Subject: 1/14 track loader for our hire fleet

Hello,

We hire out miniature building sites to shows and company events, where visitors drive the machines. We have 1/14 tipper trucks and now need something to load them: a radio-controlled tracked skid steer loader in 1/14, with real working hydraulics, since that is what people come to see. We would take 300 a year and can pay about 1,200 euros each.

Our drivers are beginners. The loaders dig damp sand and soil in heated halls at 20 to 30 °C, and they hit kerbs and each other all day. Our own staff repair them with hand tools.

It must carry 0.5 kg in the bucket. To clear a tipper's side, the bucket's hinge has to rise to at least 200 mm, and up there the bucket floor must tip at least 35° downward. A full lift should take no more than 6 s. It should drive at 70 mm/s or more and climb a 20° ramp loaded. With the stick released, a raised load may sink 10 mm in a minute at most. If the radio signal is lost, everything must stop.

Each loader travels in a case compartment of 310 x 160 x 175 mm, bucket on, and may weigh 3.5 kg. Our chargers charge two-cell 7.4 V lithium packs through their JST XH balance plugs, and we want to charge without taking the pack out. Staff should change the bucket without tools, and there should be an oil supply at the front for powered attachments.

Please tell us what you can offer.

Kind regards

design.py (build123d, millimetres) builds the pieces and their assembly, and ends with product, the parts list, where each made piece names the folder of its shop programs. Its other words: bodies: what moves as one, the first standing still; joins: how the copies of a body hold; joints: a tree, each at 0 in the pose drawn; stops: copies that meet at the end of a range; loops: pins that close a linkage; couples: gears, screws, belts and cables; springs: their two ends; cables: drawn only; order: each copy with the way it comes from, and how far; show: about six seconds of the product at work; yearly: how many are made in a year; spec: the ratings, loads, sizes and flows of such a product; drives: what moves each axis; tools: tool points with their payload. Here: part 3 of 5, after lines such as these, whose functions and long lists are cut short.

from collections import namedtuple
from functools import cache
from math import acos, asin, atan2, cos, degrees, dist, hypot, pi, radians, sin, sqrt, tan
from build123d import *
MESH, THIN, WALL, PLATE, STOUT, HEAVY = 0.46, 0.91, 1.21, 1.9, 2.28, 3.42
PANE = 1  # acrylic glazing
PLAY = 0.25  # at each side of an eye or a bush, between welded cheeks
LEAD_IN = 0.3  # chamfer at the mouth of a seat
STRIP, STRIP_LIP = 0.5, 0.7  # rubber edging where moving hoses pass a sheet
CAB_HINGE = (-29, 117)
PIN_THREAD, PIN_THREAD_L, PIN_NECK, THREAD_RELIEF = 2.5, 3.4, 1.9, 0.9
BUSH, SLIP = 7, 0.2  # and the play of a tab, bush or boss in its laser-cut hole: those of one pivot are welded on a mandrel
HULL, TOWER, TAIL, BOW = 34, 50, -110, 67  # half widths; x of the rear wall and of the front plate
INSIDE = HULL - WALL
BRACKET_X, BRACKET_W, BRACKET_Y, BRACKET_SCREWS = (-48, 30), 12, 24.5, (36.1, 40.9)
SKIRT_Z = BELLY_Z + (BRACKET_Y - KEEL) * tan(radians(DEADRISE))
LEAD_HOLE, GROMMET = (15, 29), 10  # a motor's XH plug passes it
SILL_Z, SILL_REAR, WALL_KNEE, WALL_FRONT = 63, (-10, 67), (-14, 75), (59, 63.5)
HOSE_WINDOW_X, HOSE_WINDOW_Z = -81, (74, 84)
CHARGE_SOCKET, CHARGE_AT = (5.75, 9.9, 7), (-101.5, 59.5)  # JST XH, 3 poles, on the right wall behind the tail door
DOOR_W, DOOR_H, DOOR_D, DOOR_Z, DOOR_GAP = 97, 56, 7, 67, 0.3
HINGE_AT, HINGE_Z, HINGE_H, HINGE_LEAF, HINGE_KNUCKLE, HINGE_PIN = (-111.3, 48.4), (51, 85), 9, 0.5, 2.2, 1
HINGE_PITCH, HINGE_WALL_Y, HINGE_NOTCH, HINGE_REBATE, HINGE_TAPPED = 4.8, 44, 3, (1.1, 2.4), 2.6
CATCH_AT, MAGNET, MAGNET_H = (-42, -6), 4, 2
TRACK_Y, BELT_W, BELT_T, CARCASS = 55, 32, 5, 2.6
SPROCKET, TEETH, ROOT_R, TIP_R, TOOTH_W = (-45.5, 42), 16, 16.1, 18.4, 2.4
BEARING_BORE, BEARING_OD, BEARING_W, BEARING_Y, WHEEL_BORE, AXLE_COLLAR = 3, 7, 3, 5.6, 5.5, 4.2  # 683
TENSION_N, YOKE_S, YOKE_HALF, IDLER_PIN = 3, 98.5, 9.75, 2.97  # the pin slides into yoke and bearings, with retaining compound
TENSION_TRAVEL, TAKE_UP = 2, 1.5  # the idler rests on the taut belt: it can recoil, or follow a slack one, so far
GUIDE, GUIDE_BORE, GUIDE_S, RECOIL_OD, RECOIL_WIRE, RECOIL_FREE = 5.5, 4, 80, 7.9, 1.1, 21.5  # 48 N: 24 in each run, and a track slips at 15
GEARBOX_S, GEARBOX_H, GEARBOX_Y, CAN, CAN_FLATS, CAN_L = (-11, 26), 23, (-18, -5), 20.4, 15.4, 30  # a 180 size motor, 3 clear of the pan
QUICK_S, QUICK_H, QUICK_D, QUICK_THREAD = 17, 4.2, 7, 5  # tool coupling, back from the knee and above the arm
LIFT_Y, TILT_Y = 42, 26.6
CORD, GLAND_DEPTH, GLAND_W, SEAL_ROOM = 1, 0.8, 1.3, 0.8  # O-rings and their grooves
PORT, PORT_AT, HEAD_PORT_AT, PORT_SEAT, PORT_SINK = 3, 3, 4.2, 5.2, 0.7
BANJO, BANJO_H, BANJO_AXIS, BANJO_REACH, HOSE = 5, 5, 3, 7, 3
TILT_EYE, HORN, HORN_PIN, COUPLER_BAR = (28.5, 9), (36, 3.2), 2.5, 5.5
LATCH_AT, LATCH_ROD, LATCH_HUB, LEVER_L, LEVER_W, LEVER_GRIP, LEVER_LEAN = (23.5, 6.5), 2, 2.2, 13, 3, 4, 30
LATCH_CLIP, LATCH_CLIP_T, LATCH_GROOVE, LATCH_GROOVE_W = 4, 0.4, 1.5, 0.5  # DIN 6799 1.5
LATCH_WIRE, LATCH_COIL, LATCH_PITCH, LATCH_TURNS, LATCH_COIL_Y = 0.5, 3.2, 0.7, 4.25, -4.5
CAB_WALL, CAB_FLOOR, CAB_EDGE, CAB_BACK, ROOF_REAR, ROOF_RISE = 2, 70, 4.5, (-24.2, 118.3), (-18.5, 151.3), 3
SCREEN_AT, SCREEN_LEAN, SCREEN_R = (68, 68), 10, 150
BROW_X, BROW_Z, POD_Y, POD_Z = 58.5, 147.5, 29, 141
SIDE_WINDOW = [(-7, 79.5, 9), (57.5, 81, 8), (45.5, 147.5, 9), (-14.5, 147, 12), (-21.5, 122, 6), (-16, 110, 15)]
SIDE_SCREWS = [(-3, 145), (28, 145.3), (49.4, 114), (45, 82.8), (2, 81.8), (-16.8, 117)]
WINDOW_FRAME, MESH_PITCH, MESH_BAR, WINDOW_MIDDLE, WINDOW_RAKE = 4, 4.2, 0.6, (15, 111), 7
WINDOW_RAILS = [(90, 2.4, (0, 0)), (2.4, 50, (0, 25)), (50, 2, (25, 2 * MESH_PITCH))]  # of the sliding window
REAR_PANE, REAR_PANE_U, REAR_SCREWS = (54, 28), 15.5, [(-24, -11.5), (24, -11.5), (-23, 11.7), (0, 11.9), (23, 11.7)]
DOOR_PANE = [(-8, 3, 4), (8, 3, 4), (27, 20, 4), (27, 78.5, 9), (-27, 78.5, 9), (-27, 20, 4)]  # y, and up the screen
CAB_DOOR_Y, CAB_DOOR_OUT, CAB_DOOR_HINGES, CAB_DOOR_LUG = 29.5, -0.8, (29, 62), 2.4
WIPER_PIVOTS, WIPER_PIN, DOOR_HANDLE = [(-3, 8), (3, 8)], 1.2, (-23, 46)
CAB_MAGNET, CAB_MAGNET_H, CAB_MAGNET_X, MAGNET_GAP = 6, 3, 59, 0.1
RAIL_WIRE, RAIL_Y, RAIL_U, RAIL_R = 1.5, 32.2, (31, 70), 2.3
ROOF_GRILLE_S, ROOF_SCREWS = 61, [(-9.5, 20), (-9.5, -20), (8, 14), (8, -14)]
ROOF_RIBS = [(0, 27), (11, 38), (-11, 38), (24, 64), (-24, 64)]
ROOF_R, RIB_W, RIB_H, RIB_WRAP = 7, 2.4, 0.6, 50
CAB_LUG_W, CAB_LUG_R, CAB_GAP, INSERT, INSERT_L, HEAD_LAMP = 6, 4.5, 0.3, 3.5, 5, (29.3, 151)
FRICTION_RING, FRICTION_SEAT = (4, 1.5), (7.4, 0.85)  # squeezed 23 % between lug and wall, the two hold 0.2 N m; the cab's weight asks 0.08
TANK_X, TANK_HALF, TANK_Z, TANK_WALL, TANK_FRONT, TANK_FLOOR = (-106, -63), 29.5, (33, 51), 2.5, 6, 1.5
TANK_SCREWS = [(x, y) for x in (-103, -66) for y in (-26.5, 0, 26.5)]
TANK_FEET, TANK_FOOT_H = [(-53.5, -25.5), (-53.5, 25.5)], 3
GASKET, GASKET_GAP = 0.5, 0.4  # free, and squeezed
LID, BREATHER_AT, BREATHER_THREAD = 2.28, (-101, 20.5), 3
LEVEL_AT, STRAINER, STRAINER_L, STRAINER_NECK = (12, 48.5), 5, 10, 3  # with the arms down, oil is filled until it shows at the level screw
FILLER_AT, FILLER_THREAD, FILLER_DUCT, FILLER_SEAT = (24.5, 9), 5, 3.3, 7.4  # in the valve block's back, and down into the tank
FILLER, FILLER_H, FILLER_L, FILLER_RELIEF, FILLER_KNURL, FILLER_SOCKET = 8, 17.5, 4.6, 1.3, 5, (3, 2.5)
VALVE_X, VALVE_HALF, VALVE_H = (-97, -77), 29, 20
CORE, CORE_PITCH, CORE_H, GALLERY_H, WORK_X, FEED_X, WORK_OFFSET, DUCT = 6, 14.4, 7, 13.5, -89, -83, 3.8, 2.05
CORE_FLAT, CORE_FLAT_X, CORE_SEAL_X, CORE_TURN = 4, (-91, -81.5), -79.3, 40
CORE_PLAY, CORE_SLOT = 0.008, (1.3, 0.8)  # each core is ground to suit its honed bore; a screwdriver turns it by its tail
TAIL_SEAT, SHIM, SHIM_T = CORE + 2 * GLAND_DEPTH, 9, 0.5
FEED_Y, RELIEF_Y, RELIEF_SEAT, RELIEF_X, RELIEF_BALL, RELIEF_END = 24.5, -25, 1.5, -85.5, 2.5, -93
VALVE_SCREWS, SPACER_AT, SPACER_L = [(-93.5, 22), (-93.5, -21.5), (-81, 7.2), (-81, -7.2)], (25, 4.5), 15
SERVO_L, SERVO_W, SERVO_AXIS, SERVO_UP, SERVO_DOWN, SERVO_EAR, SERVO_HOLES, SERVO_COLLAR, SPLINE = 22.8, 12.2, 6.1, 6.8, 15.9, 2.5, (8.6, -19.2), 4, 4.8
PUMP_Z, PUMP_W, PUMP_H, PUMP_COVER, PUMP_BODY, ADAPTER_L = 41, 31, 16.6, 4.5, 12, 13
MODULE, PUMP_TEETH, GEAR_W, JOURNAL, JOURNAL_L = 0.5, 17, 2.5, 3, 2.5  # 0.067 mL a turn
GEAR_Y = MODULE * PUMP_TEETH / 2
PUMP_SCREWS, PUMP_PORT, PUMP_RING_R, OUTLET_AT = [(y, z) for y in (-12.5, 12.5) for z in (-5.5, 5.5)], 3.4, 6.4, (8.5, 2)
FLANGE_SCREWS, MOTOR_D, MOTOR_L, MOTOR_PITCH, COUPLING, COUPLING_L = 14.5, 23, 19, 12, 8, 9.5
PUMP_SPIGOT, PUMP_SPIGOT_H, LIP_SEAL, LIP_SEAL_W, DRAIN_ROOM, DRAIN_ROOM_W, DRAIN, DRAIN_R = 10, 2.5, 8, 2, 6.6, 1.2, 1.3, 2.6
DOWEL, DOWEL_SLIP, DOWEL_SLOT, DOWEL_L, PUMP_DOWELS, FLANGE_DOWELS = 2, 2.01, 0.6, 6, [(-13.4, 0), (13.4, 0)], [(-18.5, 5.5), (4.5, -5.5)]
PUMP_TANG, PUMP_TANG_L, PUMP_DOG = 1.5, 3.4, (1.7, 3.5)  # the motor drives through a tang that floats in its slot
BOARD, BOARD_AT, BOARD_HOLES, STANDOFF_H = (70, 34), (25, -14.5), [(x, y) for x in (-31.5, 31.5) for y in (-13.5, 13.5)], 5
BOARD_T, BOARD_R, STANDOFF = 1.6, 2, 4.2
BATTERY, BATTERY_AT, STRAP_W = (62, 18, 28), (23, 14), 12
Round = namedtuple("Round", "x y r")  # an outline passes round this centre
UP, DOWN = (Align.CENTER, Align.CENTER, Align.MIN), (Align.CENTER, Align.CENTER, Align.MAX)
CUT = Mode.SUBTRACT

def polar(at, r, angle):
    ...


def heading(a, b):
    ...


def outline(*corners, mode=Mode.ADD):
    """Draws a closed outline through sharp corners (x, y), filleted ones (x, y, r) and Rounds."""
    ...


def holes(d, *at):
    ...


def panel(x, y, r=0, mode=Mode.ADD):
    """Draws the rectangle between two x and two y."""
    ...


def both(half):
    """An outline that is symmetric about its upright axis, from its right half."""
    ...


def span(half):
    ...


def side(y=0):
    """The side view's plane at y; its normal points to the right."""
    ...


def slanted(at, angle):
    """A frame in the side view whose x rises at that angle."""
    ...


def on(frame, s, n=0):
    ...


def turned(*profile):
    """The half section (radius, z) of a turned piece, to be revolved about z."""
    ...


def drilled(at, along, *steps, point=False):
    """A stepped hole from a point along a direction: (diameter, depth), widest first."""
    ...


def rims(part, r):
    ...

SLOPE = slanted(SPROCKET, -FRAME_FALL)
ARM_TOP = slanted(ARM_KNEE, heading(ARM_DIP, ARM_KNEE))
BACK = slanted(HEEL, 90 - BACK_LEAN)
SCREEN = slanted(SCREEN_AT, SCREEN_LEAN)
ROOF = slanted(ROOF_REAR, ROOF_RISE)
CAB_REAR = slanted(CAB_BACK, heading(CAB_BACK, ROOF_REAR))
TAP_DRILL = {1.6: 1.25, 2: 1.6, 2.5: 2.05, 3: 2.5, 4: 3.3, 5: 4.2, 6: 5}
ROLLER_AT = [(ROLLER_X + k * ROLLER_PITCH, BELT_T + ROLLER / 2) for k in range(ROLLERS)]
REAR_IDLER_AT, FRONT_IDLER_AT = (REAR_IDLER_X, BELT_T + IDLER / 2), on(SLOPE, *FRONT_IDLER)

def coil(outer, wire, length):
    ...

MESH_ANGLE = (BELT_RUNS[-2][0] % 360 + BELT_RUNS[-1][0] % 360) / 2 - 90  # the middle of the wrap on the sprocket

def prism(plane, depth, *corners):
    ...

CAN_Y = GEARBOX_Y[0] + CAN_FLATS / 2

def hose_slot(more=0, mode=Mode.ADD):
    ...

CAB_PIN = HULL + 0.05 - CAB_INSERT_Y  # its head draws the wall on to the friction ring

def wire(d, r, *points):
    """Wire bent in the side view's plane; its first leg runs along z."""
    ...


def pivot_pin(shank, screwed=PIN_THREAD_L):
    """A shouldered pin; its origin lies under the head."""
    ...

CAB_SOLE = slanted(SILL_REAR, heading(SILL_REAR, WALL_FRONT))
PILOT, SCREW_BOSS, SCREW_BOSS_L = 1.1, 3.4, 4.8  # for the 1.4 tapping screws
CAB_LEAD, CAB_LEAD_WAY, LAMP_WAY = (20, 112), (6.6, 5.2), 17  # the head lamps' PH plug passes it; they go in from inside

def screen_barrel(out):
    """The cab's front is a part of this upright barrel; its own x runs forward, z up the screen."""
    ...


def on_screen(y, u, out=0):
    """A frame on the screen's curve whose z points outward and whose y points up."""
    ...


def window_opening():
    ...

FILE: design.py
def cab_block(inset):
    with BuildPart() as block:
        with BuildSketch(side()) as profile:
            outline((SILL_REAR[0] + 0.4, SILL_REAR[1] - 0.02), on(CAB_SOLE, 100), on(ROOF, 108), (*ROOF_REAR, ROOF_R), CAB_BACK, (WALL_KNEE[0] + 0.4, WALL_KNEE[1] + 0.1))
            if inset:
                offset(amount=-inset)
        extrude(amount=HULL - inset, both=True)
        crown = [e for e in block.edges() if abs(abs(e.center().Y) - HULL + inset) < 1e-6 and e.center().Z > ROOF_REAR[1] - 12]
        rear = [e for e in block.edges() if abs(abs(e.center().Y) - HULL + inset) < 1e-6 and CAB_BACK[1] + 3 < e.center().Z < ROOF_REAR[1] - 12 and e.center().X < 0]
        fillet(crown + rear, CAB_EDGE - inset)
    return block.part


CAB_SCREWS = [*[Plane((x, way * HULL, z), z_dir=(0, way, 0)) for way in (-1, 1) for x, z in SIDE_SCREWS],
              *[Plane(CAB_REAR * Pos(REAR_PANE_U + u, y, 0)) for y, u in REAR_SCREWS], *[Plane(ROOF * Pos(ROOF_GRILLE_S + s, y, 0)) for s, y in ROOF_SCREWS]]

def make_cab():
    with BuildPart() as cab:
        add(cab_block(0) & screen_barrel(0).moved(SCREEN))
        brow = prism(side(-HULL), -2 * HULL, (40, POD_Z), (53, POD_Z), (BROW_X, BROW_Z - 2), on(ROOF, 77, 1), on(ROOF, 60, 1))
        add(brow & cab_block(0))
        visor = prism(Plane.YZ.offset(45), 20, *both([(POD_Y + 0.5, POD_Z - 1), (POD_Y - 1, BROW_Z - 3), (POD_Y - 6, BROW_Z)]))
        add(visor - screen_barrel(0).moved(SCREEN), mode=CUT)
        for way in (-1, 1):  # lamp pods, and the facets above the nose's wings
            add(prism(Plane.YZ.offset(BROW_X), -10, (way * HULL, BROW_Z), (way * HULL, 156, 2), (way * (POD_Y - 8), 156, 1), (way * (POD_Y - 8), BROW_Z + 3)))
            facet = Plane((WALL_FRONT[0], way * HULL, SILL_Z), z_dir=(1, way * 0.9, -0.25))
            with Locations(facet):
                Box(60, 60, 20, align=UP, mode=CUT)
        room = cab_block(CAB_WALL) & screen_barrel(-CAB_WALL).moved(SCREEN)
        add(room & prism(Plane.XY.offset(CAB_FLOOR), 100, (-30, -HULL), (53, -HULL), (68, -18), (68, 18), (53, HULL), (-30, HULL)), mode=CUT)
        with Locations(*[at.offset(-CAB_WALL / 2) for at in CAB_SCREWS]):
            Cylinder(SCREW_BOSS / 2, SCREW_BOSS_L - CAB_WALL / 2, align=DOWN)
        extrude(Plane.XZ * window_opening(), HULL + 1, both=True, mode=CUT)
        for y in (HULL, PANE - HULL):  # the side panes lie flush, so that the arms pass their screws
            with BuildSketch(side(y)):
                outline(*SIDE_WINDOW)
                offset(amount=PLAY)
            extrude(amount=PANE, mode=CUT)
        with BuildSketch(Plane(SCREEN * Plane.YZ.location).offset(-7)):
            outline(*DOOR_PANE)
            offset(amount=-2)
        extrude(amount=8, mode=CUT)
        with BuildSketch(Plane(CAB_REAR)), Locations((REAR_PANE_U, 0)):
            RectangleRounded(REAR_PANE[1] - 8, REAR_PANE[0] - 9, 3)
        extrude(amount=-CAB_WALL - 0.5, mode=CUT)
        brow_s = ROOF_R * tan(radians(heading(CAB_BACK, ROOF_REAR) - ROOF_RISE) / 2)  # where the roof begins to round down
        for y, length in ROOF_RIBS:
            with BuildSketch(Plane(ROOF * Pos(brow_s, y, 0) * Plane.YZ.location)) as rib:
                outline(*both([(RIB_W / 2, -0.5), (RIB_W / 4, RIB_H)]))
            extrude(amount=length + 10 - brow_s)
            revolve(rib.sketch, Axis((ROOF * Pos(brow_s, 0, -ROOF_R)).position, (0, -1, 0)), RIB_WRAP)
        for way in (-1, 1):
            lug = way * (INSIDE - CAB_GAP)
            add(prism(side(lug), way * CAB_LUG_W, Round(*CAB_HINGE, CAB_LUG_R), (-21, 109), (-21, 122)))
            drilled((CAB_HINGE[0], lug, CAB_HINGE[1]), (0, -way, 0), FRICTION_SEAT, (INSERT, CAB_LUG_W))
            add(prism(side(way * (HULL - 1)), way * 10, (-8, CAB_FLOOR - 1), (42, CAB_FLOOR - 1), (42, 78, 2), (-8, 78)))  # consoles
            with Locations((34, way * 27, 77)):
                Cylinder(1.2, 14, align=UP)
                with Locations((0, 0, 15)):
                    Sphere(2.4)
            drilled((BROW_X - LAMP_WAY, way * HEAD_LAMP[0], HEAD_LAMP[1]), (1, 0, 0), (4, LAMP_WAY - 4.6), (3.2, LAMP_WAY))
            for u in RAIL_U:
                drilled((SCREEN * Pos(0, way * RAIL_Y, u)).position, -Plane(SCREEN).x_dir, (RAIL_WIRE + 0.1, 6))
        for u in CAB_DOOR_HINGES:
            for z in (u - 1.5 * CAB_DOOR_LUG - 0.3, u + 0.5 * CAB_DOOR_LUG + 0.3):
                add(prism(Plane(SCREEN).offset(z), CAB_DOOR_LUG, Round(CAB_DOOR_OUT, CAB_DOOR_Y, 1.5), (-4.2, CAB_DOOR_Y - 1.8), (-4.2, CAB_DOOR_Y + 1.8)))
            drilled((SCREEN * Pos(CAB_DOOR_OUT, CAB_DOOR_Y, u - 5)).position, Plane(SCREEN).z_dir, (1.1, 10))
        for at in CAB_SCREWS:
            drilled(at.origin, -at.z_dir, (PILOT, SCREW_BOSS_L + 0.1))
        with BuildSketch(Plane(SCREEN * on_screen(*DOOR_HANDLE))):  # the door's striker
            outline(Round(0, 0, MAGNET / 2 + 1.4), (-3.6, 6), (-3.6, -6))
        extrude(amount=-MAGNET_H - 1.2)
        with Locations(SCREEN * on_screen(*DOOR_HANDLE)):
            Cylinder(MAGNET / 2 + 0.1, MAGNET_H, align=DOWN, mode=CUT)
        drilled((CAB_MAGNET_X, 0, SILL_Z), (0, 0, 1), (CAB_MAGNET + 0.2, MAGNET_GAP + CAB_MAGNET_H))
        with BuildSketch(Plane.YZ.offset(-27)), Locations(CAB_LEAD):
            RectangleRounded(*CAB_LEAD_WAY, 0.5)
        extrude(amount=11, mode=CUT)
    return cab.part


def make_seat():
    with BuildPart() as seat:
        with BuildSketch(side()):
            outline((-4, CAB_FLOOR), (30, CAB_FLOOR), (30, 80), (34, 81, 1), (35, 88, 3.5), (4, 85.5, 3), (-1, 108, 20), (-7, 128, 3), (-14, 126, 2.5), (-5, 84))
        extrude(amount=18, both=True)
        with BuildSketch(side()):  # it is hollow underneath
            panel((-2, 28), (CAB_FLOOR - 1, 82), 1)
        extrude(amount=16, both=True, mode=CUT)
        for way in (-1, 1):  # bolsters
            add(prism(side(way * 19), way * 5, (0, 83, 1), (34, 82, 2), (35, 90, 3.5), (7, 89, 3), (2, 110, 15), (-5, 119, 3), (-10, 116, 2)))
    return seat.part


def meshes(window, centre, pitch, count, rails=()):
    """The square openings of a grille, as far as they lie in its window and clear of its rails."""
    cells = [Face.make_rect(pitch - MESH_BAR, pitch - MESH_BAR).moved(centre * at) for at in GridLocations(pitch, pitch, *count).local_locations]
    for rail in rails:
        window = window - rail.moved(centre)
    return [f for f in (Compound(cells) & window).faces() if f.area > 3.5]


@cache
def make_side_grille():
    rails = [Face.make_rect(w, h).moved(Pos(*at)) for w, h, at in WINDOW_RAILS]
    with BuildPart() as grille:
        with BuildSketch(side()):
            outline(*SIDE_WINDOW)
            holes(1.6, *SIDE_SCREWS)
            add(meshes(window_opening(), Location(WINDOW_MIDDLE, WINDOW_RAKE), MESH_PITCH, (18, 18), rails), mode=CUT)
        extrude(amount=-MESH)
    return grille.part


def make_side_pane():
    with BuildPart() as pane:
        with BuildSketch(side()):
            outline(*SIDE_WINDOW)
            holes(1.6, *SIDE_SCREWS)
        extrude(amount=-PANE)
    return pane.part


def make_rear_pane():
    with BuildPart() as pane:
        with BuildSketch():
            RectangleRounded(*REAR_PANE[::-1], 4)
            holes(1.6, *[(u, y) for y, u in REAR_SCREWS])
        extrude(amount=PANE)
    return pane.part


def make_roof_grille():
    with BuildPart() as grille:
        with BuildSketch():
            outline((-12, -22.5, 2), (1, -22.5, 3), (6, -17, 3), (12, -16.5, 2), (12, 16.5, 2), (6, 17, 3), (1, 22.5, 3), (-12, 22.5, 2))
            for s, count in ((-8.5, 13), (-4.2, 15), (0, 15), (4.2, 9), (8.5, 9)):
                with Locations((s, 0)), GridLocations(0, 2.6, 1, count):
                    Rectangle(3.4, 1.6, mode=CUT)
            holes(1.6, *ROOF_SCREWS)
        extrude(amount=MESH)
    return grille.part


def make_head_lens():
    with BuildPart() as lens:
        with BuildSketch(Plane.YZ):
            outline((POD_Y - 7.5, 155.5, 1), (HULL - 0.5, 155.5, 2), (HULL - 0.5, BROW_Z - 1.5, 1), (POD_Y - 0.5, BROW_Z - 1.5, 1), (POD_Y - 3, BROW_Z + 3, 2), (POD_Y - 7.5, BROW_Z + 4, 1))
        extrude(amount=PANE / 2, both=True)
    return lens.part


DOOR_OUT = 0.1 + PANE  # the pane's outer face, before the cab's front


def curved(out, t):
    """Draws a sheet that follows the screen's curve."""
    with Locations(Location((-SCREEN_R, 0), 180)):
        Circle(SCREEN_R + out + t)
        Circle(SCREEN_R + out, mode=CUT)


def make_door_pane():
    with BuildPart() as pane:
        with BuildSketch():
            curved(DOOR_OUT - PANE, PANE)
        extrude(amount=90)
        with BuildSketch(Plane.YZ):
            outline(*DOOR_PANE)
        extrude(amount=10, both=True, mode=Mode.INTERSECT)
        with Locations(on_screen(*DOOR_HANDLE)):
            Cylinder(MAGNET / 2 + 0.1, 4 * PANE, mode=CUT)
        with Locations(*[on_screen(*at) for at in WIPER_PIVOTS]):
            Cylinder(WIPER_PIN / 2 + 0.05, 4 * PANE, mode=CUT)
    return pane.part


def make_door_hinge():
    with BuildPart() as hinge:
        with BuildSketch(Plane.XY.offset(CAB_DOOR_HINGES[0] - 3)):
            curved(DOOR_OUT, 1)
            panel((-10, 10), (CAB_DOOR_Y - 6, CAB_DOOR_Y - 2.6), mode=Mode.INTERSECT)
        extrude(amount=CAB_DOOR_HINGES[1] - CAB_DOOR_HINGES[0] + 6)
        for u in CAB_DOOR_HINGES:
            with BuildSketch(Plane.XY.offset(u)):
                outline(Round(CAB_DOOR_OUT, CAB_DOOR_Y, 1.5), (-1, CAB_DOOR_Y - 2.4), (-0.4, CAB_DOOR_Y - 5), (1, CAB_DOOR_Y - 5, 0.5))
                holes(1.3, (CAB_DOOR_OUT, CAB_DOOR_Y))
            extrude(amount=CAB_DOOR_LUG / 2, both=True)
            with Locations(*[on_screen(CAB_DOOR_Y - 4.3, u + rise, DOOR_OUT + 0.5) for rise in span(CAB_DOOR_LUG - 0.3)]):
                Cylinder(0.75, 1, align=UP)  # screw heads
    return hinge.part


def make_wiper():
    head, blade = (19, 51), [(14.5, 24), (21.5, 70)]
    with BuildPart() as wiper:
        with BuildSketch():
            curved(DOOR_OUT, MESH)
        extrude(amount=90)
        with BuildSketch(Plane.YZ):
            for pivot, reach in zip(WIPER_PIVOTS, (-2, 2)):
                end = (head[0] + reach, head[1])
                outline(Round(*pivot, 1.5), (end[0] + 0.6, end[1]), (end[0] - 0.6, end[1]))
            with Locations(head):
                SlotOverall(7, 2.4)
            SlotCenterPoint(tuple(sum(c) / 2 + k for c, k in zip(zip(*blade), (1.2, 0))), (blade[1][0] + 1.2, blade[1][1]), 1)
            holes(WIPER_PIN + 0.2, *WIPER_PIVOTS)
        extrude(amount=10, both=True, mode=Mode.INTERSECT)
    return wiper.part


def make_door_handle():
    with BuildPart() as handle:
        with BuildSketch():
            SlotOverall(10, MAGNET + 2, rotation=90)
        extrude(amount=MAGNET_H)
        with BuildSketch(Plane.XY.offset(MAGNET_H)):
            SlotOverall(7, 1.6, rotation=90)
        extrude(amount=1.5)
        drilled((0, 0, 0), (0, 0, 1), (MAGNET + 0.2, MAGNET_H - PANE))
    return handle.part


RAIL = [(0, -5.5), (0, 3.5), (20, 6.5), (RAIL_U[1] - RAIL_U[0], 3.5), (RAIL_U[1] - RAIL_U[0], -5.5)]


def make_grab_rail():
    return wire(RAIL_WIRE, RAIL_R, *RAIL)


def make_cab_pin():
    return pivot_pin(CAB_PIN, INSERT_L)


# ======== Tank, valve and pump
LID_Z = TANK_Z[1] + GASKET_GAP
CORE_Y = (CORE_PITCH, 0, -CORE_PITCH)  # lift, tilt, tool
WORK_Y = [y + way * WORK_OFFSET for y in CORE_Y for way in (1, -1)]
SPILL_X = RELIEF_X - 3.5
RETURNS = [(FEED_X, y) for y in CORE_Y] + [(SPILL_X, RELIEF_Y)]
SUCTION, FILLER_DROP = (0, PUMP_Z - PUMP_PORT), (WORK_X, FILLER_AT[0])


def tank_plan():
    panel(TANK_X, span(TANK_HALF), 3)


def tank_room():
    with BuildSketch() as room:
        panel((TANK_X[0] + TANK_WALL, TANK_X[1] - TANK_FRONT), span(TANK_HALF - TANK_WALL))
        holes(6, *[at for at in TANK_SCREWS if at[0] < FEED_X])  # posts for the lid's screws
        fillet([v for v in room.vertices() if v.X > TANK_X[1] - TANK_FRONT - 0.01 or min(abs(v.X - TANK_X[0] - TANK_WALL), abs(abs(v.Y) - TANK_HALF + TANK_WALL)) < 1e-6], 3.5)
    return room.sketch


def tank_sole():
    foot, reach = abs(TANK_FEET[0][1]) - 4, TANK_FEET[0][0] + 4
    half = [(TANK_X[0], TANK_HALF, 3), (reach, TANK_HALF, 3), (reach, foot, 3), (TANK_X[1], foot, 3.5)]
    outline(*half, *[(x, -y, r) for x, y, r in half[::-1]])


def make_tank():
    with BuildPart() as tank:
        with BuildSketch(Plane.XY.offset(TANK_Z[0])):
            tank_plan()
        extrude(amount=TANK_Z[1] - TANK_Z[0])
        with BuildSketch(Plane.XY.offset(TANK_Z[0])):
            tank_sole()
            holes(2.7, *TANK_FEET)
        extrude(amount=TANK_FOOT_H)
        extrude(Plane.XY.offset(TANK_Z[1]) * tank_room(), TANK_Z[0] + TANK_FLOOR - TANK_Z[1], mode=CUT)
        for at in TANK_SCREWS:
            drilled((*at, TANK_Z[1]), (0, 0, -1), (2, 4.5), (TAP_DRILL[2], 5.7), point=True)
        for y, z in PUMP_SCREWS:
            drilled((TANK_X[1], y, PUMP_Z + z), (-1, 0, 0), (2.5, 4.3), (TAP_DRILL[2.5], 5), point=True)
        drilled((TANK_X[1], *SUCTION), (-1, 0, 0), (STRAINER_NECK, TANK_FRONT + 0.1))
        drilled((TANK_X[0], *LEVEL_AT), (1, 0, 0), (2.5, TANK_WALL + 0.1))
    return tank.part


def make_tank_gasket():
    with BuildPart() as gasket:
        with BuildSketch():
            tank_plan()
            add(tank_room(), mode=CUT)
            holes(2.2, *TANK_SCREWS)
        extrude(amount=GASKET / 2, both=True)
    return gasket.part


SUNK_HEAD = 4.5  # for ISO 10642 M2


def lid_blank():
    with BuildPart() as lid:
        with BuildSketch():
            tank_plan()
            holes(2.7, *VALVE_SCREWS)
            holes(3.2, *RETURNS)
            holes(FILLER_DUCT, FILLER_DROP)
            holes(BREATHER_THREAD, BREATHER_AT)
        extrude(amount=LID)
    return lid.part


def make_tank_lid():
    with BuildPart() as lid:
        add(lid_blank())
        with Locations(*[(*at, LID) for at in TANK_SCREWS]):
            CounterSinkHole(1.1, SUNK_HEAD / 2, counter_sink_angle=90)
    return lid.part


def make_valve_gasket():
    with BuildPart() as gasket:
        with BuildSketch():
            panel(VALVE_X, span(VALVE_HALF), 1)
            holes(2.7, *VALVE_SCREWS)
            holes(3.2, *RETURNS)
            holes(FILLER_DUCT, FILLER_DROP)
        extrude(amount=GASKET / 2, both=True)
    return gasket.part


def make_filler_plug():
    """Its knurled end stands out of the tail bay."""
    r, neck, (key, deep) = FILLER_THREAD / 2, FILLER_THREAD / 2 - 0.55, FILLER_SOCKET
    with BuildPart() as plug:
        revolve(turned((0, -FILLER_L), (neck, -FILLER_L), (r, r - neck - FILLER_L), (r, -FILLER_RELIEF), (neck, -FILLER_RELIEF), (neck, 0),
                       (FILLER / 2, 0), (FILLER / 2, FILLER_H - 0.4), (FILLER / 2 - 0.4, FILLER_H), (0, FILLER_H)), Axis.Z)
        with BuildSketch(Plane.XY.offset(FILLER_H)):
            RegularPolygon(key / 2, 6, major_radius=False)
        extrude(amount=-deep, mode=CUT)
        drilled((0, 0, FILLER_H), (0, 0, -1), (key, deep + 0.3), point=True)
    return plug.part


# Oil comes from the pump into the gallery above the cores. At rest a core laps both its work ducts by 1.0 on each side, and passes
# 1 to 2 mm3/s of ISO 46 oil at 1 MPa: the rated load sinks a millimetre or two a minute. From 20 degrees on, its two flats join one duct
# to the gallery and the other to the tank, both at once; the orifices in the banjo bolts set the top speed.
# The pump's speed follows the sticks, and what the cylinders don't take spills through the relief valve.
RELIEF_DRILL = TAP_DRILL[4]
VALVE_DRILLINGS = [  # mouth, direction, steps (diameter, depth); the first step of several is a thread
    *[((VALVE_X[0], y, GALLERY_H), (1, 0, 0), [(PORT, 4), (TAP_DRILL[PORT], WORK_X - VALVE_X[0])]) for y in WORK_Y],
    ((VALVE_X[0], RELIEF_Y, GALLERY_H), (1, 0, 0), [(4, 6), (RELIEF_DRILL, RELIEF_X - VALVE_X[0] - 0.5)]),
    ((VALVE_X[0], RELIEF_Y, GALLERY_H), (1, 0, 0), [(RELIEF_SEAT, FEED_X - VALVE_X[0])]),
    ((VALVE_X[1], FEED_Y, GALLERY_H), (-1, 0, 0), [(PORT, 4), (TAP_DRILL[PORT], VALVE_X[1] - FEED_X)]),
    *[((VALVE_X[1], way * SPACER_AT[0], SPACER_AT[1]), (-1, 0, 0), [(2.5, 5), (DUCT, 6.5)]) for way in (-1, 1)],
    *[((FEED_X, way * VALVE_HALF, GALLERY_H), (0, -way, 0), [(4, 4.6), (TAP_DRILL[4], VALVE_HALF + 1 - 2 * way)]) for way in (-1, 1)],
    *[((WORK_X, y, VALVE_H), (0, 0, -1), [(2.5, 3.8), (DUCT, VALVE_H - CORE_H + 1.5)]) for y in WORK_Y],
    *[((x, y, 0), (0, 0, 1), [(DUCT, GALLERY_H)]) for x, y in RETURNS],
    *[((x, y, 0), (0, 0, 1), [(2.5, 4), (DUCT, 4.8)]) for x, y in VALVE_SCREWS],
    ((VALVE_X[0], *FILLER_AT), (1, 0, 0), [(FILLER_THREAD, FILLER_L + 1.3), (TAP_DRILL[FILLER_THREAD], WORK_X - VALVE_X[0])]),
    ((*FILLER_DROP, 0), (0, 0, 1), [(FILLER_DUCT, FILLER_AT[1])]),
]


def valve_plan():
    panel(VALVE_X, span(VALVE_HALF))


def make_valve_block():
    with BuildPart() as block:
        with BuildSketch():
            valve_plan()
        extrude(amount=VALVE_H)
        for y in CORE_Y:
            drilled((VALVE_X[0], y, CORE_H), (1, 0, 0), (TAIL_SEAT, GLAND_W), (CORE, VALVE_X[1] - VALVE_X[0]))
        chamfer([e for e in rims(block, CORE / 2) if e.center().X > VALVE_X[1] - 0.01], LEAD_IN)
        for at, along, steps in VALVE_DRILLINGS:
            drilled(at, along, *steps, point=True)
        drilled((VALVE_X[0], *FILLER_AT), (1, 0, 0), (FILLER_SEAT, SEAL_ROOM))
    return block.part


CORE_D, CORE_COLLAR, CORE_TANG, CLIP_GROOVE, CLIP_W = CORE - CORE_PLAY, 7.5, 2, 4, 0.8
CLIP_X = VALVE_X[0] - SHIM_T - CLIP_W
CORE_Z = (CLIP_X - 1.2 - CORE_SLOT[1], VALVE_X[1] + 0.05, VALVE_X[1] + 1, VALVE_X[1] + 3.7)  # tail, collar, tang, end


def make_valve_core():
    tail, collar, tang, end = CORE_Z
    with BuildPart() as core:
        revolve(turned((0, tail), (CORE_D / 2 - 0.4, tail), (CORE_D / 2, tail + 0.4), (CORE_D / 2, collar), (CORE_COLLAR / 2, collar), (CORE_COLLAR / 2, tang), (CORE / 2, tang), (CORE / 2, end), (0, end)), Axis.Z)
        for z, width, root in ((CORE_SEAL_X, GLAND_W, CORE / 2 - GLAND_DEPTH), (CLIP_X + CLIP_W / 2, CLIP_W, CLIP_GROOVE / 2)):
            revolve(turned((root, z - width / 2), (CORE, z - width / 2), (CORE, z + width / 2), (root, z + width / 2)), Axis.Z, mode=CUT)
        for way in (-1, 1):
            with Locations((way * (CORE_FLAT / 2 + 1), 0, CORE_FLAT_X[0])):
                Box(2, CORE, CORE_FLAT_X[1] - CORE_FLAT_X[0], align=UP, mode=CUT)
            with Locations((way * (CORE_TANG / 2 + 2), 0, tang)):
                Box(4, CORE + 1, end - tang, align=UP, mode=CUT)
        with Locations((0, 0, tail)):
            Box(CORE_SLOT[0], CORE, CORE_SLOT[1], align=UP, mode=CUT)
    return core.part


SPLINE_TEETH, SPLINE_DEPTH, SPLINE_PLAY, SPLINE_PILOT, SPLINE_SEAT = 21, 0.3, 0.03, 4.2, 2.8
SERVO_PLATE_X = VALVE_X[1] + SPACER_L
SERVO_X = SERVO_PLATE_X + STOUT + SERVO_EAR
SPLINE_X = SERVO_X - SERVO_UP - SERVO_COLLAR - 3
DOG_X, DOG_SLOT = (CORE_Z[2] + 0.2, SPLINE_X + 2.7), (CORE_TANG + 0.05, 2.8)


def serration(play=0):
    """The micro servo's 21 tooth output spline."""
    return [polar((0, 0), SPLINE / 2 + play - SPLINE_DEPTH * (k % 2), 180 / SPLINE_TEETH * k) for k in range(2 * SPLINE_TEETH)]


def make_core_coupling():
    length = DOG_X[1] - DOG_X[0]
    with BuildPart() as coupling:
        Cylinder(CORE_COLLAR / 2, length, align=UP)
        chamfer(rims(coupling, CORE_COLLAR / 2), 0.2)
        drilled((0, 0, length), (0, 0, -1), (SPLINE_PILOT, SPLINE_SEAT + 0.4))
        with BuildSketch(Plane.XY.offset(length)):
            Polygon(*serration(SPLINE_PLAY), align=None)
        extrude(amount=-SPLINE_SEAT, mode=CUT)
        Box(DOG_SLOT[0], CORE_COLLAR, DOG_SLOT[1], align=UP, mode=CUT)
    return coupling.part


def make_servo_plate():
    low, high = CORE_H - SERVO_HOLES[0] - 2.6, CORE_H - SERVO_HOLES[1] + 2.6
    with BuildPart() as plate:
        with BuildSketch(Plane.YZ):
            outline(*both([(22, low, 2), (VALVE_HALF, low + 4, 2), (VALVE_HALF, SPACER_AT[1] + 4, 2), (23, SPACER_AT[1] + 6, 2), (23, high, 2)]))
            with Locations(*[(y, CORE_H - SERVO_AXIS + SERVO_L / 2) for y in CORE_Y]):
                Rectangle(SERVO_W + 0.4, SERVO_L + 0.4, mode=CUT)
            holes(2, *[(y, CORE_H - z) for y in CORE_Y for z in SERVO_HOLES])
            holes(2.7, *[(way * SPACER_AT[0], SPACER_AT[1]) for way in (-1, 1)])
        extrude(amount=STOUT)
    return plate.part


RELIEF_OD, RELIEF_WIRE, RELIEF_FREE = 2.8, 0.4, 6.73  # 3.5 N on the ball: it opens at 2 MPa; its screw sets 1.5 MPa a turn
BALL_X = RELIEF_X - 0.5 + (RELIEF_DRILL - RELIEF_SEAT) / 2 / tan(radians(59)) - sqrt(RELIEF_BALL ** 2 - RELIEF_SEAT ** 2) / 2
RELIEF_L = BALL_X - sqrt(RELIEF_BALL ** 2 - (RELIEF_OD - 2 * RELIEF_WIRE) ** 2) / 2 - RELIEF_END


def make_relief_spring():
    return coil(RELIEF_OD, RELIEF_WIRE, RELIEF_L)


# The pump's pieces: x is the loader's y, y is up, z runs forward from the tank
PUMP = Plane((TANK_X[1], 0, PUMP_Z), x_dir=(0, 1, 0), z_dir=(1, 0, 0)).location
GEARS_AT = [(-GEAR_Y, 0), (GEAR_Y, 0)]  # driving, driven
GEAR_R = MODULE * (PUMP_TEETH / 2 + 1)
ADAPTER_Z = PUMP_COVER + PUMP_BODY
FLANGE_AT = [(-GEAR_Y + way * FLANGE_SCREWS, 0) for way in (-1, 1)]
SUCTION_SEAT, GEAR_PLAY, JOURNAL_ROOM, SPIGOT_PLAY = 5.2, 0.04, 0.85, 0.03
SPIGOT_END = PUMP_BODY + PUMP_SPIGOT_H
DRAIN_FROM = Vector(0, -PUMP_PORT, 0)  # the room behind the lip seal is vented to the suction port
DRAIN_WAY = Vector(*polar(GEARS_AT[0], DRAIN_R, heading(GEARS_AT[0], (0, -PUMP_PORT))), SPIGOT_END - LIP_SEAL_W - DRAIN_ROOM_W) - DRAIN_FROM


def pump_blank():
    RectangleRounded(PUMP_W, PUMP_H, 2)
    holes(2.7, *PUMP_SCREWS)


def make_pump_cover():
    with BuildPart() as cover:
        with BuildSketch():
            pump_blank()
        extrude(amount=PUMP_COVER)
        for at in GEARS_AT:
            drilled((*at, PUMP_COVER), (0, 0, -1), (JOURNAL, JOURNAL_L + JOURNAL_ROOM))
        with Locations(*PUMP_DOWELS):
            Hole(DOWEL / 2)
        drilled((0, -PUMP_PORT, 0), (0, 0, 1), (SUCTION_SEAT, SEAL_ROOM), (2.4, PUMP_COVER))
    return cover.part


def gear_chamber():
    with BuildSketch() as chamber:
        with Locations(*GEARS_AT):
            Circle(GEAR_R + 0.03)
        SlotCenterToCenter(2 * PUMP_PORT, 2.6, rotation=90)
    return chamber.sketch


def ring_groove():
    with BuildSketch() as groove:
        SlotCenterToCenter(2 * GEAR_Y, 2 * PUMP_RING_R + GLAND_W)
        SlotCenterToCenter(2 * GEAR_Y, 2 * PUMP_RING_R - GLAND_W, mode=CUT)
    return groove.sketch


def pump_spigot():
    with BuildSketch() as spigot, Locations(GEARS_AT[0]):
        Circle((PUMP_SPIGOT - SPIGOT_PLAY) / 2)
    return spigot.sketch


def make_pump_body():
    with BuildPart() as body:
        with BuildSketch():
            pump_blank()
        extrude(amount=PUMP_BODY)
        extrude(gear_chamber(), GEAR_W + GEAR_PLAY, mode=CUT)
        extrude(ring_groove(), SEAL_ROOM, mode=CUT)
        extrude(Plane.XY.offset(PUMP_BODY) * pump_spigot(), PUMP_SPIGOT_H)
        drilled((*GEARS_AT[0], SPIGOT_END), (0, 0, -1), (LIP_SEAL, LIP_SEAL_W), (DRAIN_ROOM, LIP_SEAL_W + DRAIN_ROOM_W), (JOURNAL, SPIGOT_END))
        chamfer([e for e in rims(body, LIP_SEAL / 2) if e.center().Z > SPIGOT_END - 0.01], LEAD_IN)
        drilled(DRAIN_FROM, DRAIN_WAY, (DRAIN, DRAIN_WAY.length + 0.3), point=True)
        for at in PUMP_DOWELS:
            drilled((*at, 0), (0, 0, 1), (DOWEL_SLIP, DOWEL_L / 2 + JOURNAL_ROOM))
        drilled((*GEARS_AT[1], 0), (0, 0, 1), (JOURNAL, GEAR_W + JOURNAL_L + JOURNAL_ROOM))
        drilled((0, PUMP_PORT, 0), (0, 0, 1), (2.4, OUTLET_AT[0] + 0.5), point=True)
        drilled((PUMP_W / 2, OUTLET_AT[1], OUTLET_AT[0]), (-1, 0, 0), (PORT, 4), (TAP_DRILL[PORT], PUMP_W / 2), point=True)
    return body.part


def gear_teeth():
    """Involute teeth of 20 degrees, with backlash."""
    pitch = MODULE * PUMP_TEETH / 2
    base, root = pitch * cos(radians(20)), pitch - 1.25 * MODULE
    involute = lambda r: degrees(tan(a := acos(base / r)) - a)
    half = lambda r: degrees((pi * MODULE / 2 - 0.05) / (2 * pitch)) + involute(pitch) - involute(max(r, base))
    flank = [base + (GEAR_R - base) * k / 3 for k in range(4)]
    with BuildSketch() as gear:
        with BuildLine():
            for k in range(PUMP_TEETH):
                mid, step = 360 / PUMP_TEETH * k, 360 / PUMP_TEETH
                at = lambda r, way: polar((0, 0), r, mid + way * half(r))
                for way in (-1, 1):
                    Line(at(root, way), at(base, way))
                    Spline(*[at(r, way) for r in flank])
                ThreePointArc(at(GEAR_R, -1), at(GEAR_R, 0), at(GEAR_R, 1))
                ThreePointArc(at(root, 1), polar((0, 0), root, mid + step / 2), polar((0, 0), root, mid + step - half(root)))
        make_face()
    return gear.sketch


SHAFT_D, DRIVE_GEAR_END, SHAFT_FLAT, SHAFT_FLAT_L = JOURNAL - 0.03, PUMP_BODY + 6.2, 1.1, 4.5


def pump_gear(end):
    with BuildPart() as gear:
        with Locations((0, 0, -JOURNAL_L)):
            Cylinder(SHAFT_D / 2, JOURNAL_L + end, align=UP)
        chamfer(rims(gear, SHAFT_D / 2), 0.2)
        extrude(gear_teeth(), GEAR_W)
    return gear.part


def make_driven_gear():
    return pump_gear(GEAR_W + JOURNAL_L)


def make_driving_gear():
    with BuildPart() as gear:
        add(pump_gear(DRIVE_GEAR_END))
        with Locations(*[(0, y, DRIVE_GEAR_END) for y in span(PUMP_TANG / 2 + 1)]):
            Box(JOURNAL, 2, PUMP_TANG_L, align=DOWN, mode=CUT)
    return gear.part


def adapter_blank():
    panel((-GEAR_Y - FLANGE_SCREWS - 3, PUMP_W / 2), span(PUMP_H / 2), 2)


COUPLING_Z, COUPLING_BORE_L, COUPLING_SET = PUMP_SPIGOT_H + 0.5, 4.6, COUPLING_L - 2.2
DOWEL_SEAT = DOWEL_L - DOWEL  # in the adapter


def make_pump_adapter():
    with BuildPart() as adapter:
        with BuildSketch():
            adapter_blank()
        extrude(amount=ADAPTER_L)
        drilled((*GEARS_AT[0], 0), (0, 0, 1), (PUMP_SPIGOT, ADAPTER_L))
        chamfer([e for e in rims(adapter, PUMP_SPIGOT / 2) if e.center().Z < 0.01], LEAD_IN)
        for at in PUMP_SCREWS:
            drilled((*at, ADAPTER_L), (0, 0, -1), (4.8, ADAPTER_L - 5), (2.7, ADAPTER_L))
        for at in FLANGE_AT:
            drilled((*at, ADAPTER_L), (0, 0, -1), (2.5, 5), (TAP_DRILL[2.5], 6.5), point=True)
        for at in FLANGE_DOWELS:
            drilled((*at, ADAPTER_L), (0, 0, -1), (DOWEL, DOWEL_SEAT + JOURNAL_ROOM), point=True)
    return adapter.part


MOTOR_SCREWS = [(-GEAR_Y + way * MOTOR_PITCH / 2, 0) for way in (-1, 1)]


def flange_blank():
    with BuildPart() as flange:
        with BuildSketch():
            adapter_blank()
            holes(6, GEARS_AT[0])
            holes(2.7, *FLANGE_AT)
            holes(DOWEL_SLIP, FLANGE_DOWELS[0])
            with Locations(FLANGE_DOWELS[1]):  # the second dowel only keeps it from turning
                SlotCenterToCenter(DOWEL_SLOT, DOWEL + SLIP, rotation=heading(*FLANGE_DOWELS), mode=CUT)
        extrude(amount=LID)
    return flange.part


def make_motor_flange():
    with BuildPart() as flange:
        add(flange_blank())
        for at in MOTOR_SCREWS:
            with Locations(Plane(at, z_dir=(0, 0, -1))):
                CounterSinkHole(1.1, SUNK_HEAD / 2, counter_sink_angle=90)
    return flange.part


def make_pump_coupling():
    with BuildPart() as coupling:
        Cylinder(COUPLING / 2, COUPLING_L, align=UP)
        chamfer(rims(coupling, COUPLING / 2), 0.3)
        drilled((0, 0, COUPLING_L), (0, 0, -1), (JOURNAL, COUPLING_BORE_L), (JOURNAL - 0.1, COUPLING_BORE_L + 0.6))  # reamed, and drilled deeper
        drilled((0, COUPLING / 2, COUPLING_SET), (0, -1, 0), (2.5, COUPLING / 2 - 0.5))
        Box(COUPLING, *PUMP_DOG, align=UP, mode=CUT)
    return coupling.part


def make_main_board():
    with BuildPart() as board:
        with BuildSketch():
            RectangleRounded(*BOARD, BOARD_R)
            holes(2.7, *BOARD_HOLES)
        extrude(amount=BOARD_T)
    return board.part


# ======== Bought parts
@cache
def screw(kind, d, length):
    """ISO 4762 cap, ISO 7380 button, ISO 7045 pan, ISO 10642 countersunk, ISO 4026 set, tapping, ultra-low-head and hexagon screws."""
    head, high, key = {"cap": ({1.6: 3, 2: 3.8, 2.5: 4.5, 3: 5.5}.get(d), d, {1.6: 1.5, 2: 1.5, 2.5: 2, 3: 2.5}.get(d)), "button": (1.88 * d, 0.56 * d, 0.6 * d), "pan": (2 * d, 0.8 * d, 0),
                       "tapping": (1.92 * d, 0.83 * d, 0), "sunk": (2.24 * d, 0, 0.65 * d), "set": (d, 0, d / 2), "hex": (2.5, 1, 0), "low": (2 * d, d / 4, 0.6 * d)}[kind]
    tip = 0.8 * d if kind == "tapping" else 0.12 * d
    with BuildPart() as part:
        revolve(turned((0, 0), (d / 2, 0), (d / 2, tip - length), (d / 2 - min(tip, 0.4 * d), -length), (0, -length)), Axis.Z)
        if kind == "hex":
            with BuildSketch():
                RegularPolygon(head / 2, 6, major_radius=False)
            extrude(amount=high)
        elif kind == "sunk":
            Cone(d / 2, head / 2, (head - d) / 2, align=DOWN)
        elif high:
            revolve(turned((0, 0), (head / 2, 0), (head / 2, high, {"cap": 0.1, "button": 0.85}.get(kind, 0.5) * high), (0, high)), Axis.Z)
        if kind != "hex":
            with BuildSketch(Plane.XY.offset(high)):
                if key:
                    RegularPolygon(key / 2, 6, major_radius=False)
                else:
                    Rectangle(d, d / 4)
                    Rectangle(d / 4, d)
            extrude(amount=-0.55 * high or -0.6 * d, mode=CUT)
    return part.part


@cache
def ring(bore_d, outer, length):
    with BuildPart() as part:
        Cylinder(outer / 2, length, align=UP)
        if bore_d:
            Hole(bore_d / 2)
    return part.part


def o_ring(inner, cord=CORD):
    with BuildPart() as part:
        Torus((inner + cord) / 2, cord / 2)
    return part.part


def make_lip_seal():
    """It opens toward the oil."""
    lip, r = SHAFT_D / 2 - 0.03, LIP_SEAL / 2
    with BuildPart() as seal:
        revolve(turned((lip, 0.2), (lip + 0.45, 0.2), (lip + 0.85, LIP_SEAL_W - 0.6), (r - 0.6, LIP_SEAL_W - 0.6), (r - 0.6, 0), (r, 0), (r, LIP_SEAL_W), (lip + 0.45, LIP_SEAL_W), (lip, 0.6)), Axis.Z)
    return seal.part

def make_strainer():
    """A thimble; its windows are covered with gauze"""
    with BuildPart() as strainer:
        Cylinder(STRAINER / 2, STRAINER_L, align=UP)
        Cylinder(STRAINER_NECK / 2, 4, align=DOWN)
        drilled((0, 0, -4), (0, 0, 1), (STRAINER_NECK - 0.6, STRAINER_L + 3.5))
        with Locations((0, 0, STRAINER_L / 2)), PolarLocations(0, 2):
            Box(STRAINER, 1.6, STRAINER_L - 2, rotation=(0, 0, 45), mode=CUT)
    return strainer.part


def make_breather():
    with BuildPart() as breather:
        add(hexagon(5.5, 2, 0))
        revolve(turned((0, 2), (2.4, 2), (2.4, 4.4, 1), (0, 4.4)), Axis.Z)  # sintered cap
        Cylinder(BREATHER_THREAD / 2, 3, align=DOWN)
        drilled((0, 0, -3), (0, 0, 1), (1.5, 6))
    return breather.part


def make_pump_ring():
    with BuildPart() as part:
        with BuildSketch(mode=Mode.PRIVATE) as groove:
            SlotCenterToCenter(2 * GEAR_Y, 2 * PUMP_RING_R)
        path = groove.wire()
        with BuildSketch(Plane(path @ 0, z_dir=path % 0)):
            Circle(CORD / 2)
        sweep(path=path)
    return part.part


def hexagon(across, high, hole):
    with BuildPart() as part:
        with BuildSketch():
            RegularPolygon(across / 2, 6, major_radius=False)
            if hole:
                Circle(hole / 2, mode=CUT)
        extrude(amount=high)
    return part.part


def make_core_clip():
    with BuildPart() as clip:  # DIN 6799 4
        with BuildSketch():
            Circle(4.5)
            Circle(CLIP_GROOVE / 2, mode=CUT)
            outline((0, -1.67), (3, -1.67), (5, -3), (5, 3), (3, 1.67), (0, 1.67), mode=CUT)
        extrude(amount=0.7)
    return clip.part


def make_latch_clip():
    with BuildPart() as clip:  # DIN 6799 1.5
        with BuildSketch():
            Circle(LATCH_CLIP / 2)
            Circle(LATCH_GROOVE / 2, mode=CUT)
            outline((0, -0.64), (1.2, -0.64), (2.2, -1.2), (2.2, 1.2), (1.2, 0.64), (0, 0.64), mode=CUT)
        extrude(amount=LATCH_CLIP_T)
    return clip.part


def make_ball():
    with BuildPart() as ball:
        Sphere(RELIEF_BALL / 2)
    return ball.part


@cache
def make_banjo():
    """An M3 banjo with its sealing washers; its nipple carries a crimped sleeve for 3 mm hose."""
    with BuildPart() as banjo:
        Cylinder(BANJO / 2, BANJO_H, align=UP)
        with Locations(Plane((0, 0, BANJO_AXIS), z_dir=(1, 0, 0))):
            Cylinder(1.3, BANJO_REACH, align=UP)
            with Locations((0, 0, BANJO_REACH)):
                Cylinder(1.85, 4, align=DOWN)
        drilled((BANJO_REACH, 0, BANJO_AXIS), (-1, 0, 0), (1.3, BANJO_REACH))
        Hole(PORT / 2 + 0.03)
        with Locations((0, 0, BANJO_AXIS)):
            Cylinder(1.9, 2, mode=CUT)
    return banjo.part


@cache
def banjo_bolt(reach, banjos=1, orifice=1.4):
    length = banjos * BANJO_H + reach
    with BuildPart() as bolt:
        with BuildSketch():
            RegularPolygon(2.5, 6, major_radius=False)
        extrude(amount=1.6)
        Cylinder(PORT / 2, length, align=DOWN)
        with Locations((0, 0, 1.6)):
            Box(6, 0.7, 1.4, mode=CUT)  # screwdriver slot
        drilled((0, 0, -length), (0, 0, 1), (orifice, 0.5))
        drilled((0, 0, 0.5 - length), (0, 0, 1), (1.4, length - BANJO_H + BANJO_AXIS + 0.3))
        for k in range(1, banjos + 1):
            drilled((2, 0, BANJO_AXIS - k * BANJO_H), (-1, 0, 0), (1.2, 4))
    return bolt.part


def knurled(d, z, length):
    with BuildSketch(Plane.XY.offset(z)) as grip:
        Polygon(*[polar((0, 0), d / 2 - 0.25 * (k % 2), 9 * k) for k in range(40)], align=None)
    extrude(grip.sketch, length)


def make_quick_coupling():
    with BuildPart() as coupling:
        with BuildSketch():
            RegularPolygon(QUICK_D / 2 - 0.3, 6, major_radius=False)
        extrude(amount=3.5)
        Cylinder(QUICK_D / 2 - 0.6, 16, align=UP)
        knurled(QUICK_D, 6.5, 3)
        knurled(QUICK_D, 11.5, 3.5)
        Cylinder(QUICK_THREAD / 2, WALL + 5, align=DOWN)
        drilled((0, 0, 16), (0, 0, -1), (3.6, 5))
    return coupling.part


def make_quick_nut():
    with BuildPart() as nut:
        knurled(QUICK_D, 0, 7)
        drilled((0, 0, 0), (0, 0, 1), (QUICK_THREAD, 5.5), (HOSE + 0.1, 7))
    return nut.part


def make_servo_case():
    middle = SERVO_AXIS - SERVO_L / 2
    with BuildPart() as case:
        with BuildSketch(Plane.XY.offset(-SERVO_DOWN)), Locations((middle, 0)):
            RectangleRounded(SERVO_L, SERVO_W, 0.6)
        extrude(amount=SERVO_DOWN + SERVO_UP)
        with BuildSketch():
            with Locations((middle, 0)):
                RectangleRounded(32.3, SERVO_W, 1)
            holes(2.1, *[(x, 0) for x in SERVO_HOLES])
        extrude(amount=SERVO_EAR)
        with BuildSketch(Plane.XY.offset(SERVO_UP)):
            Circle(5.8)
            with Locations((-6.6, 0)):
                Circle(2.8)
        extrude(amount=SERVO_COLLAR)
        drilled((0, 0, SERVO_UP + SERVO_COLLAR), (0, 0, -1), (SPLINE + 0.1, 2))
    return case.part


def make_servo_spline():
    with BuildPart() as spline:
        Cylinder(SPLINE / 2, 2, align=UP)
        with BuildSketch(Plane.XY.offset(2)):
            Polygon(*serration(), align=None)
        extrude(amount=3)
    return spline.part


def make_pump_stator():
    with BuildPart() as stator:
        Cylinder(MOTOR_D / 2, 4, align=UP)
        Cylinder(4, MOTOR_L - 4, align=UP)
        with BuildSketch(Plane.XY.offset(6)):
            Circle(5)
            with PolarLocations(6.5, 9):
                Rectangle(5, 3.2)  # wound poles
        extrude(amount=8)
        Hole(JOURNAL / 2 + 0.03)
        for way in (-1, 1):
            drilled((way * MOTOR_PITCH / 2, 0, 0), (0, 0, 1), (2, 3.5))
    return stator.part


def make_pump_rotor():
    out = LID + ADAPTER_L - COUPLING_Z - COUPLING_L + SHAFT_FLAT_L
    with BuildPart() as rotor:
        revolve(turned((0, -out), (JOURNAL / 2, -out), (JOURNAL / 2, MOTOR_L - 3.9), (4, MOTOR_L - 3.9), (4, MOTOR_L - 2), (9.5, MOTOR_L - 2), (9.5, 4.5), (MOTOR_D / 2, 4.5), (MOTOR_D / 2, MOTOR_L, 1.5), (0, MOTOR_L)), Axis.Z)
        with Locations((0, SHAFT_FLAT + 1, -out)):
            Box(JOURNAL, 2, SHAFT_FLAT_L, align=UP, mode=CUT)
        with Locations((0, 0, MOTOR_L)), PolarLocations(6.8, 5):
            Hole(1.8, 2)
    return rotor.part


def block(size, r):
    with BuildPart() as part:
        Box(*size, align=UP)
        fillet(part.edges().filter_by(Axis.X), r)
    return part.part


def make_receiver():
    with BuildPart() as receiver:
        Box(17, 36, 11, align=UP)
        fillet(receiver.edges().filter_by(Axis.Z), 1)
        with Locations((7, 0, 5.5)):
            Box(4, 26, 8, mode=CUT)  # servo sockets, 3 pins at 2.54
    return receiver.part


def make_strap():
    with BuildPart() as strap:
        with BuildSketch(Plane.YZ):
            panel(span(BATTERY[1] / 2 + 0.8), (-WALL - 0.8, BATTERY[2] + 0.8), 0.8)
            panel(span(BATTERY[1] / 2), (-WALL, BATTERY[2]), mode=CUT)
        extrude(amount=STRAP_W / 2, both=True)
    return strap.part


def make_speaker():
    with BuildPart() as speaker:
        revolve(turned((0, -1), (7, -0.6), (8.4, -0.6), (8.4, 0), (10, 0), (10, -1), (7.6, -2.5), (5, -2.5), (5, -4, 0.5), (0, -4)), Axis.Z)
    return speaker.part


def make_switch_body():
    with BuildPart() as body:
        Box(4.4, 8.6, 4.7, align=DOWN)
        with Locations((0, 0, -4.7)), GridLocations(0, 2.5, 1, 3):
            Box(0.4, 0.8, 2.5, align=DOWN)
    return body.part


def make_switch_lever():
    with BuildPart() as lever:
        Box(2, 2, 3, align=UP)
    return lever.part


def make_led():
    with BuildPart() as led:
        revolve(turned((0, 0), (1.9, 0), (1.9, 1), (1.5, 1), (1.5, 5.16, 1.4), (0, 5.16)), Axis.Z)
        with Locations((1.25, 0), (-1.25, 0)):
            Box(0.5, 0.5, 4, align=DOWN)
    return led.part


def make_grommet():
    rim, lip = GROMMET / 2, GROMMET / 2 + 1.3
    with BuildPart() as grommet:
        revolve(turned((2, 0.3), (3.5, 0.3), (3.5, -1), (lip, -1, 0.5), (lip, 0), (rim, 0), (rim, WALL), (lip, WALL), (lip, WALL + 1, 0.5), (3.5, WALL + 1), (3.5, 0.9), (2, 0.9)), Axis.Z)
    return grommet.part


def edging(opening, t):
    """A rubber U section round the edge of an opening in a sheet of the side view."""
    with BuildPart() as strip:
        with BuildSketch(side(-STRIP)):
            opening(STRIP_LIP)
            opening(-STRIP, CUT)
        extrude(amount=-t - 2 * STRIP)
        with BuildSketch(side()):
            opening(2 * STRIP_LIP)
            opening(0, CUT)
        extrude(amount=-t, mode=CUT)
    return strip.part


def make_arm_grommet():
    return edging(hose_slot, THIN)


def make_window_edging():
    low, high = HOSE_WINDOW_Z
    with BuildPart() as strip:
        add(edging(lambda more, mode=Mode.ADD: panel((TAIL - more, HOSE_WINDOW_X + more), (low - more, high + more), 2 + more, mode), WALL))
        split(bisect_by=Plane.YZ.offset(TAIL + WALL + 6))
    return strip.part


def make_charge_socket():
    with BuildPart() as socket:
        Box(*CHARGE_SOCKET, align=UP)
        with Locations((0, 0, 1.5)):
            Box(CHARGE_SOCKET[0] - 1.4, CHARGE_SOCKET[1] - 1.4, CHARGE_SOCKET[2], align=UP, mode=CUT)
            with GridLocations(0, 2.5, 1, 3):
                Box(0.64, 0.64, 4.5, align=UP)
    return socket.part


# Miniature brass hinge with a loose pin, about its axis
LEAF_WALL, LEAF_DOOR = TAIL - HINGE_AT[0], TAIL - DOOR_GAP - HINGE_NOTCH - HINGE_AT[0]


def make_wall_leaf():
    with BuildPart() as leaf:
        with BuildSketch():
            panel((LEAF_WALL - HINGE_LEAF, LEAF_WALL), (HINGE_WALL_Y - HINGE_AT[1] - 1.8, 0))
            Circle(HINGE_KNUCKLE / 2)
            Circle(HINGE_PIN / 2, mode=CUT)
        extrude(amount=HINGE_H / 2, both=True)
        Cylinder(HINGE_KNUCKLE / 2 + 0.4, HINGE_H / 3 + 0.1, mode=CUT)
        for z in span(HINGE_PITCH / 2):
            drilled((LEAF_WALL, HINGE_WALL_Y - HINGE_AT[1], z), (-1, 0, 0), (1.8, HINGE_LEAF))
    return leaf.part


def make_door_leaf():
    crank = -HINGE_KNUCKLE / 2
    with BuildPart() as leaf:
        with BuildSketch():
            panel((LEAF_DOOR, LEAF_DOOR + HINGE_LEAF), (HINGE_WALL_Y - HINGE_AT[1] - 1.8, crank))
        extrude(amount=HINGE_H / 2, both=True)
        with BuildSketch():
            outline((LEAF_DOOR, crank), (LEAF_DOOR, crank - HINGE_LEAF), (LEAF_DOOR + HINGE_LEAF, crank - HINGE_LEAF), (0, -HINGE_LEAF), (-HINGE_LEAF, 0))
            Circle(HINGE_KNUCKLE / 2)
            Circle(HINGE_PIN / 2 + 0.03, mode=CUT)
        extrude(amount=HINGE_H / 6, both=True)
        for z in span(HINGE_PITCH / 2):
            drilled((LEAF_DOOR, HINGE_WALL_Y - HINGE_AT[1], z), (1, 0, 0), (1.8, HINGE_LEAF))
    return leaf.part


def make_hinge_pin():
    with BuildPart() as pin:
        Cylinder(HINGE_PIN / 2, HINGE_H, align=DOWN)
        Cylinder(HINGE_KNUCKLE / 2 - 0.2, 0.4, align=UP)
    return pin.part


def dowel(d, length):
    with BuildPart() as pin:
        Cylinder(d / 2, length, align=UP)
        chamfer(rims(pin, d / 2), d / 10)
    return pin.part


def make_insert():
    with BuildPart() as insert:
        Cylinder(INSERT / 2, INSERT_L, align=DOWN)
        Hole(PIN_THREAD / 2)
    return insert.part


def make_spacer_post():
    with BuildPart() as post:
        add(hexagon(4.5, SPACER_L, 0))
        Cylinder(1.25, 4, align=DOWN)
        drilled((0, 0, SPACER_L), (0, 0, -1), (2.5, 6))
    return post.part

# ======== Where the pieces go; the left one of a pair comes first
SIDES = (1, -1)
HERE = Location()


def plates(y, t):
    return [Pos(0, y, 0), Pos(0, -y - t, 0)]


def across(at, y=0, way=1):
    """A frame at a point of the side view whose z points left (1) or right (-1)."""
    return Location((at[0], y, at[1]), (-90 * way, 0, 0))


def outward(y, *at):
    return [across(p, way * y, way) for way in SIDES for p in at]


def inward(y, *at):
    return [across(p, way * y, -way) for way in SIDES for p in at]


def facing(at, z, x=None):
    return Plane(at, x_dir=x, z_dir=z).location


def turned_round(way):
    return Rot(0, 0, 90 - 90 * way)


def turned_over(way):
    return Rot(90 - 90 * way, 0, 0)


FORWARD, BACKWARD, UNDER = Rot(0, 90, 0), Rot(0, -90, 0), Rot(180, 0, 0)
TRACKS = [Pos(0, way * TRACK_Y, 0) for way in SIDES]
BRACKETS = [Pos(x, 0, SKIRT_Z) * turned_round(way) for way in SIDES for x in BRACKET_X]
TENSIONERS = [track * SLOPE * Pos(GUIDE_S, 0, TENSION_N) * FORWARD for track in TRACKS]
TENSION_RODS = [guide * Pos(0, 0, -TAKE_UP) for guide in TENSIONERS]
FIXED_AXLES = [*ROLLER_AT, REAR_IDLER_AT]
BEARINGS = [across(at, way * TRACK_Y + end * BEARING_Y, end) for way in SIDES for at in (*FIXED_AXLES, FRONT_IDLER_AT) for end in SIDES]
MOTORS = [Pos(0, way * (TRACK_Y + CAN_Y), 0) * SLOPE * Pos(GEARBOX_S[1], 0, 0) * FORWARD for way in SIDES]
SPROCKETS = [slanted(SPROCKET, MESH_ANGLE) * across((0, 0), way * TRACK_Y, way) for way in SIDES]
QUICKS = [ARM_TOP * Pos(-QUICK_S, way * LIFT_Y, 0) for way in SIDES]
TILT_PIN, HORN_AT, HORN_L = on(BACK, *TILT_EYE), on(BACK, *HORN), 10
LATCH = BACK * Pos(LATCH_AT[0], 0, LATCH_AT[1])
LATCH_SPRING = LATCH * facing((0, LATCH_COIL_Y, 0), (0, 1, 0), (-1, 0, 0))
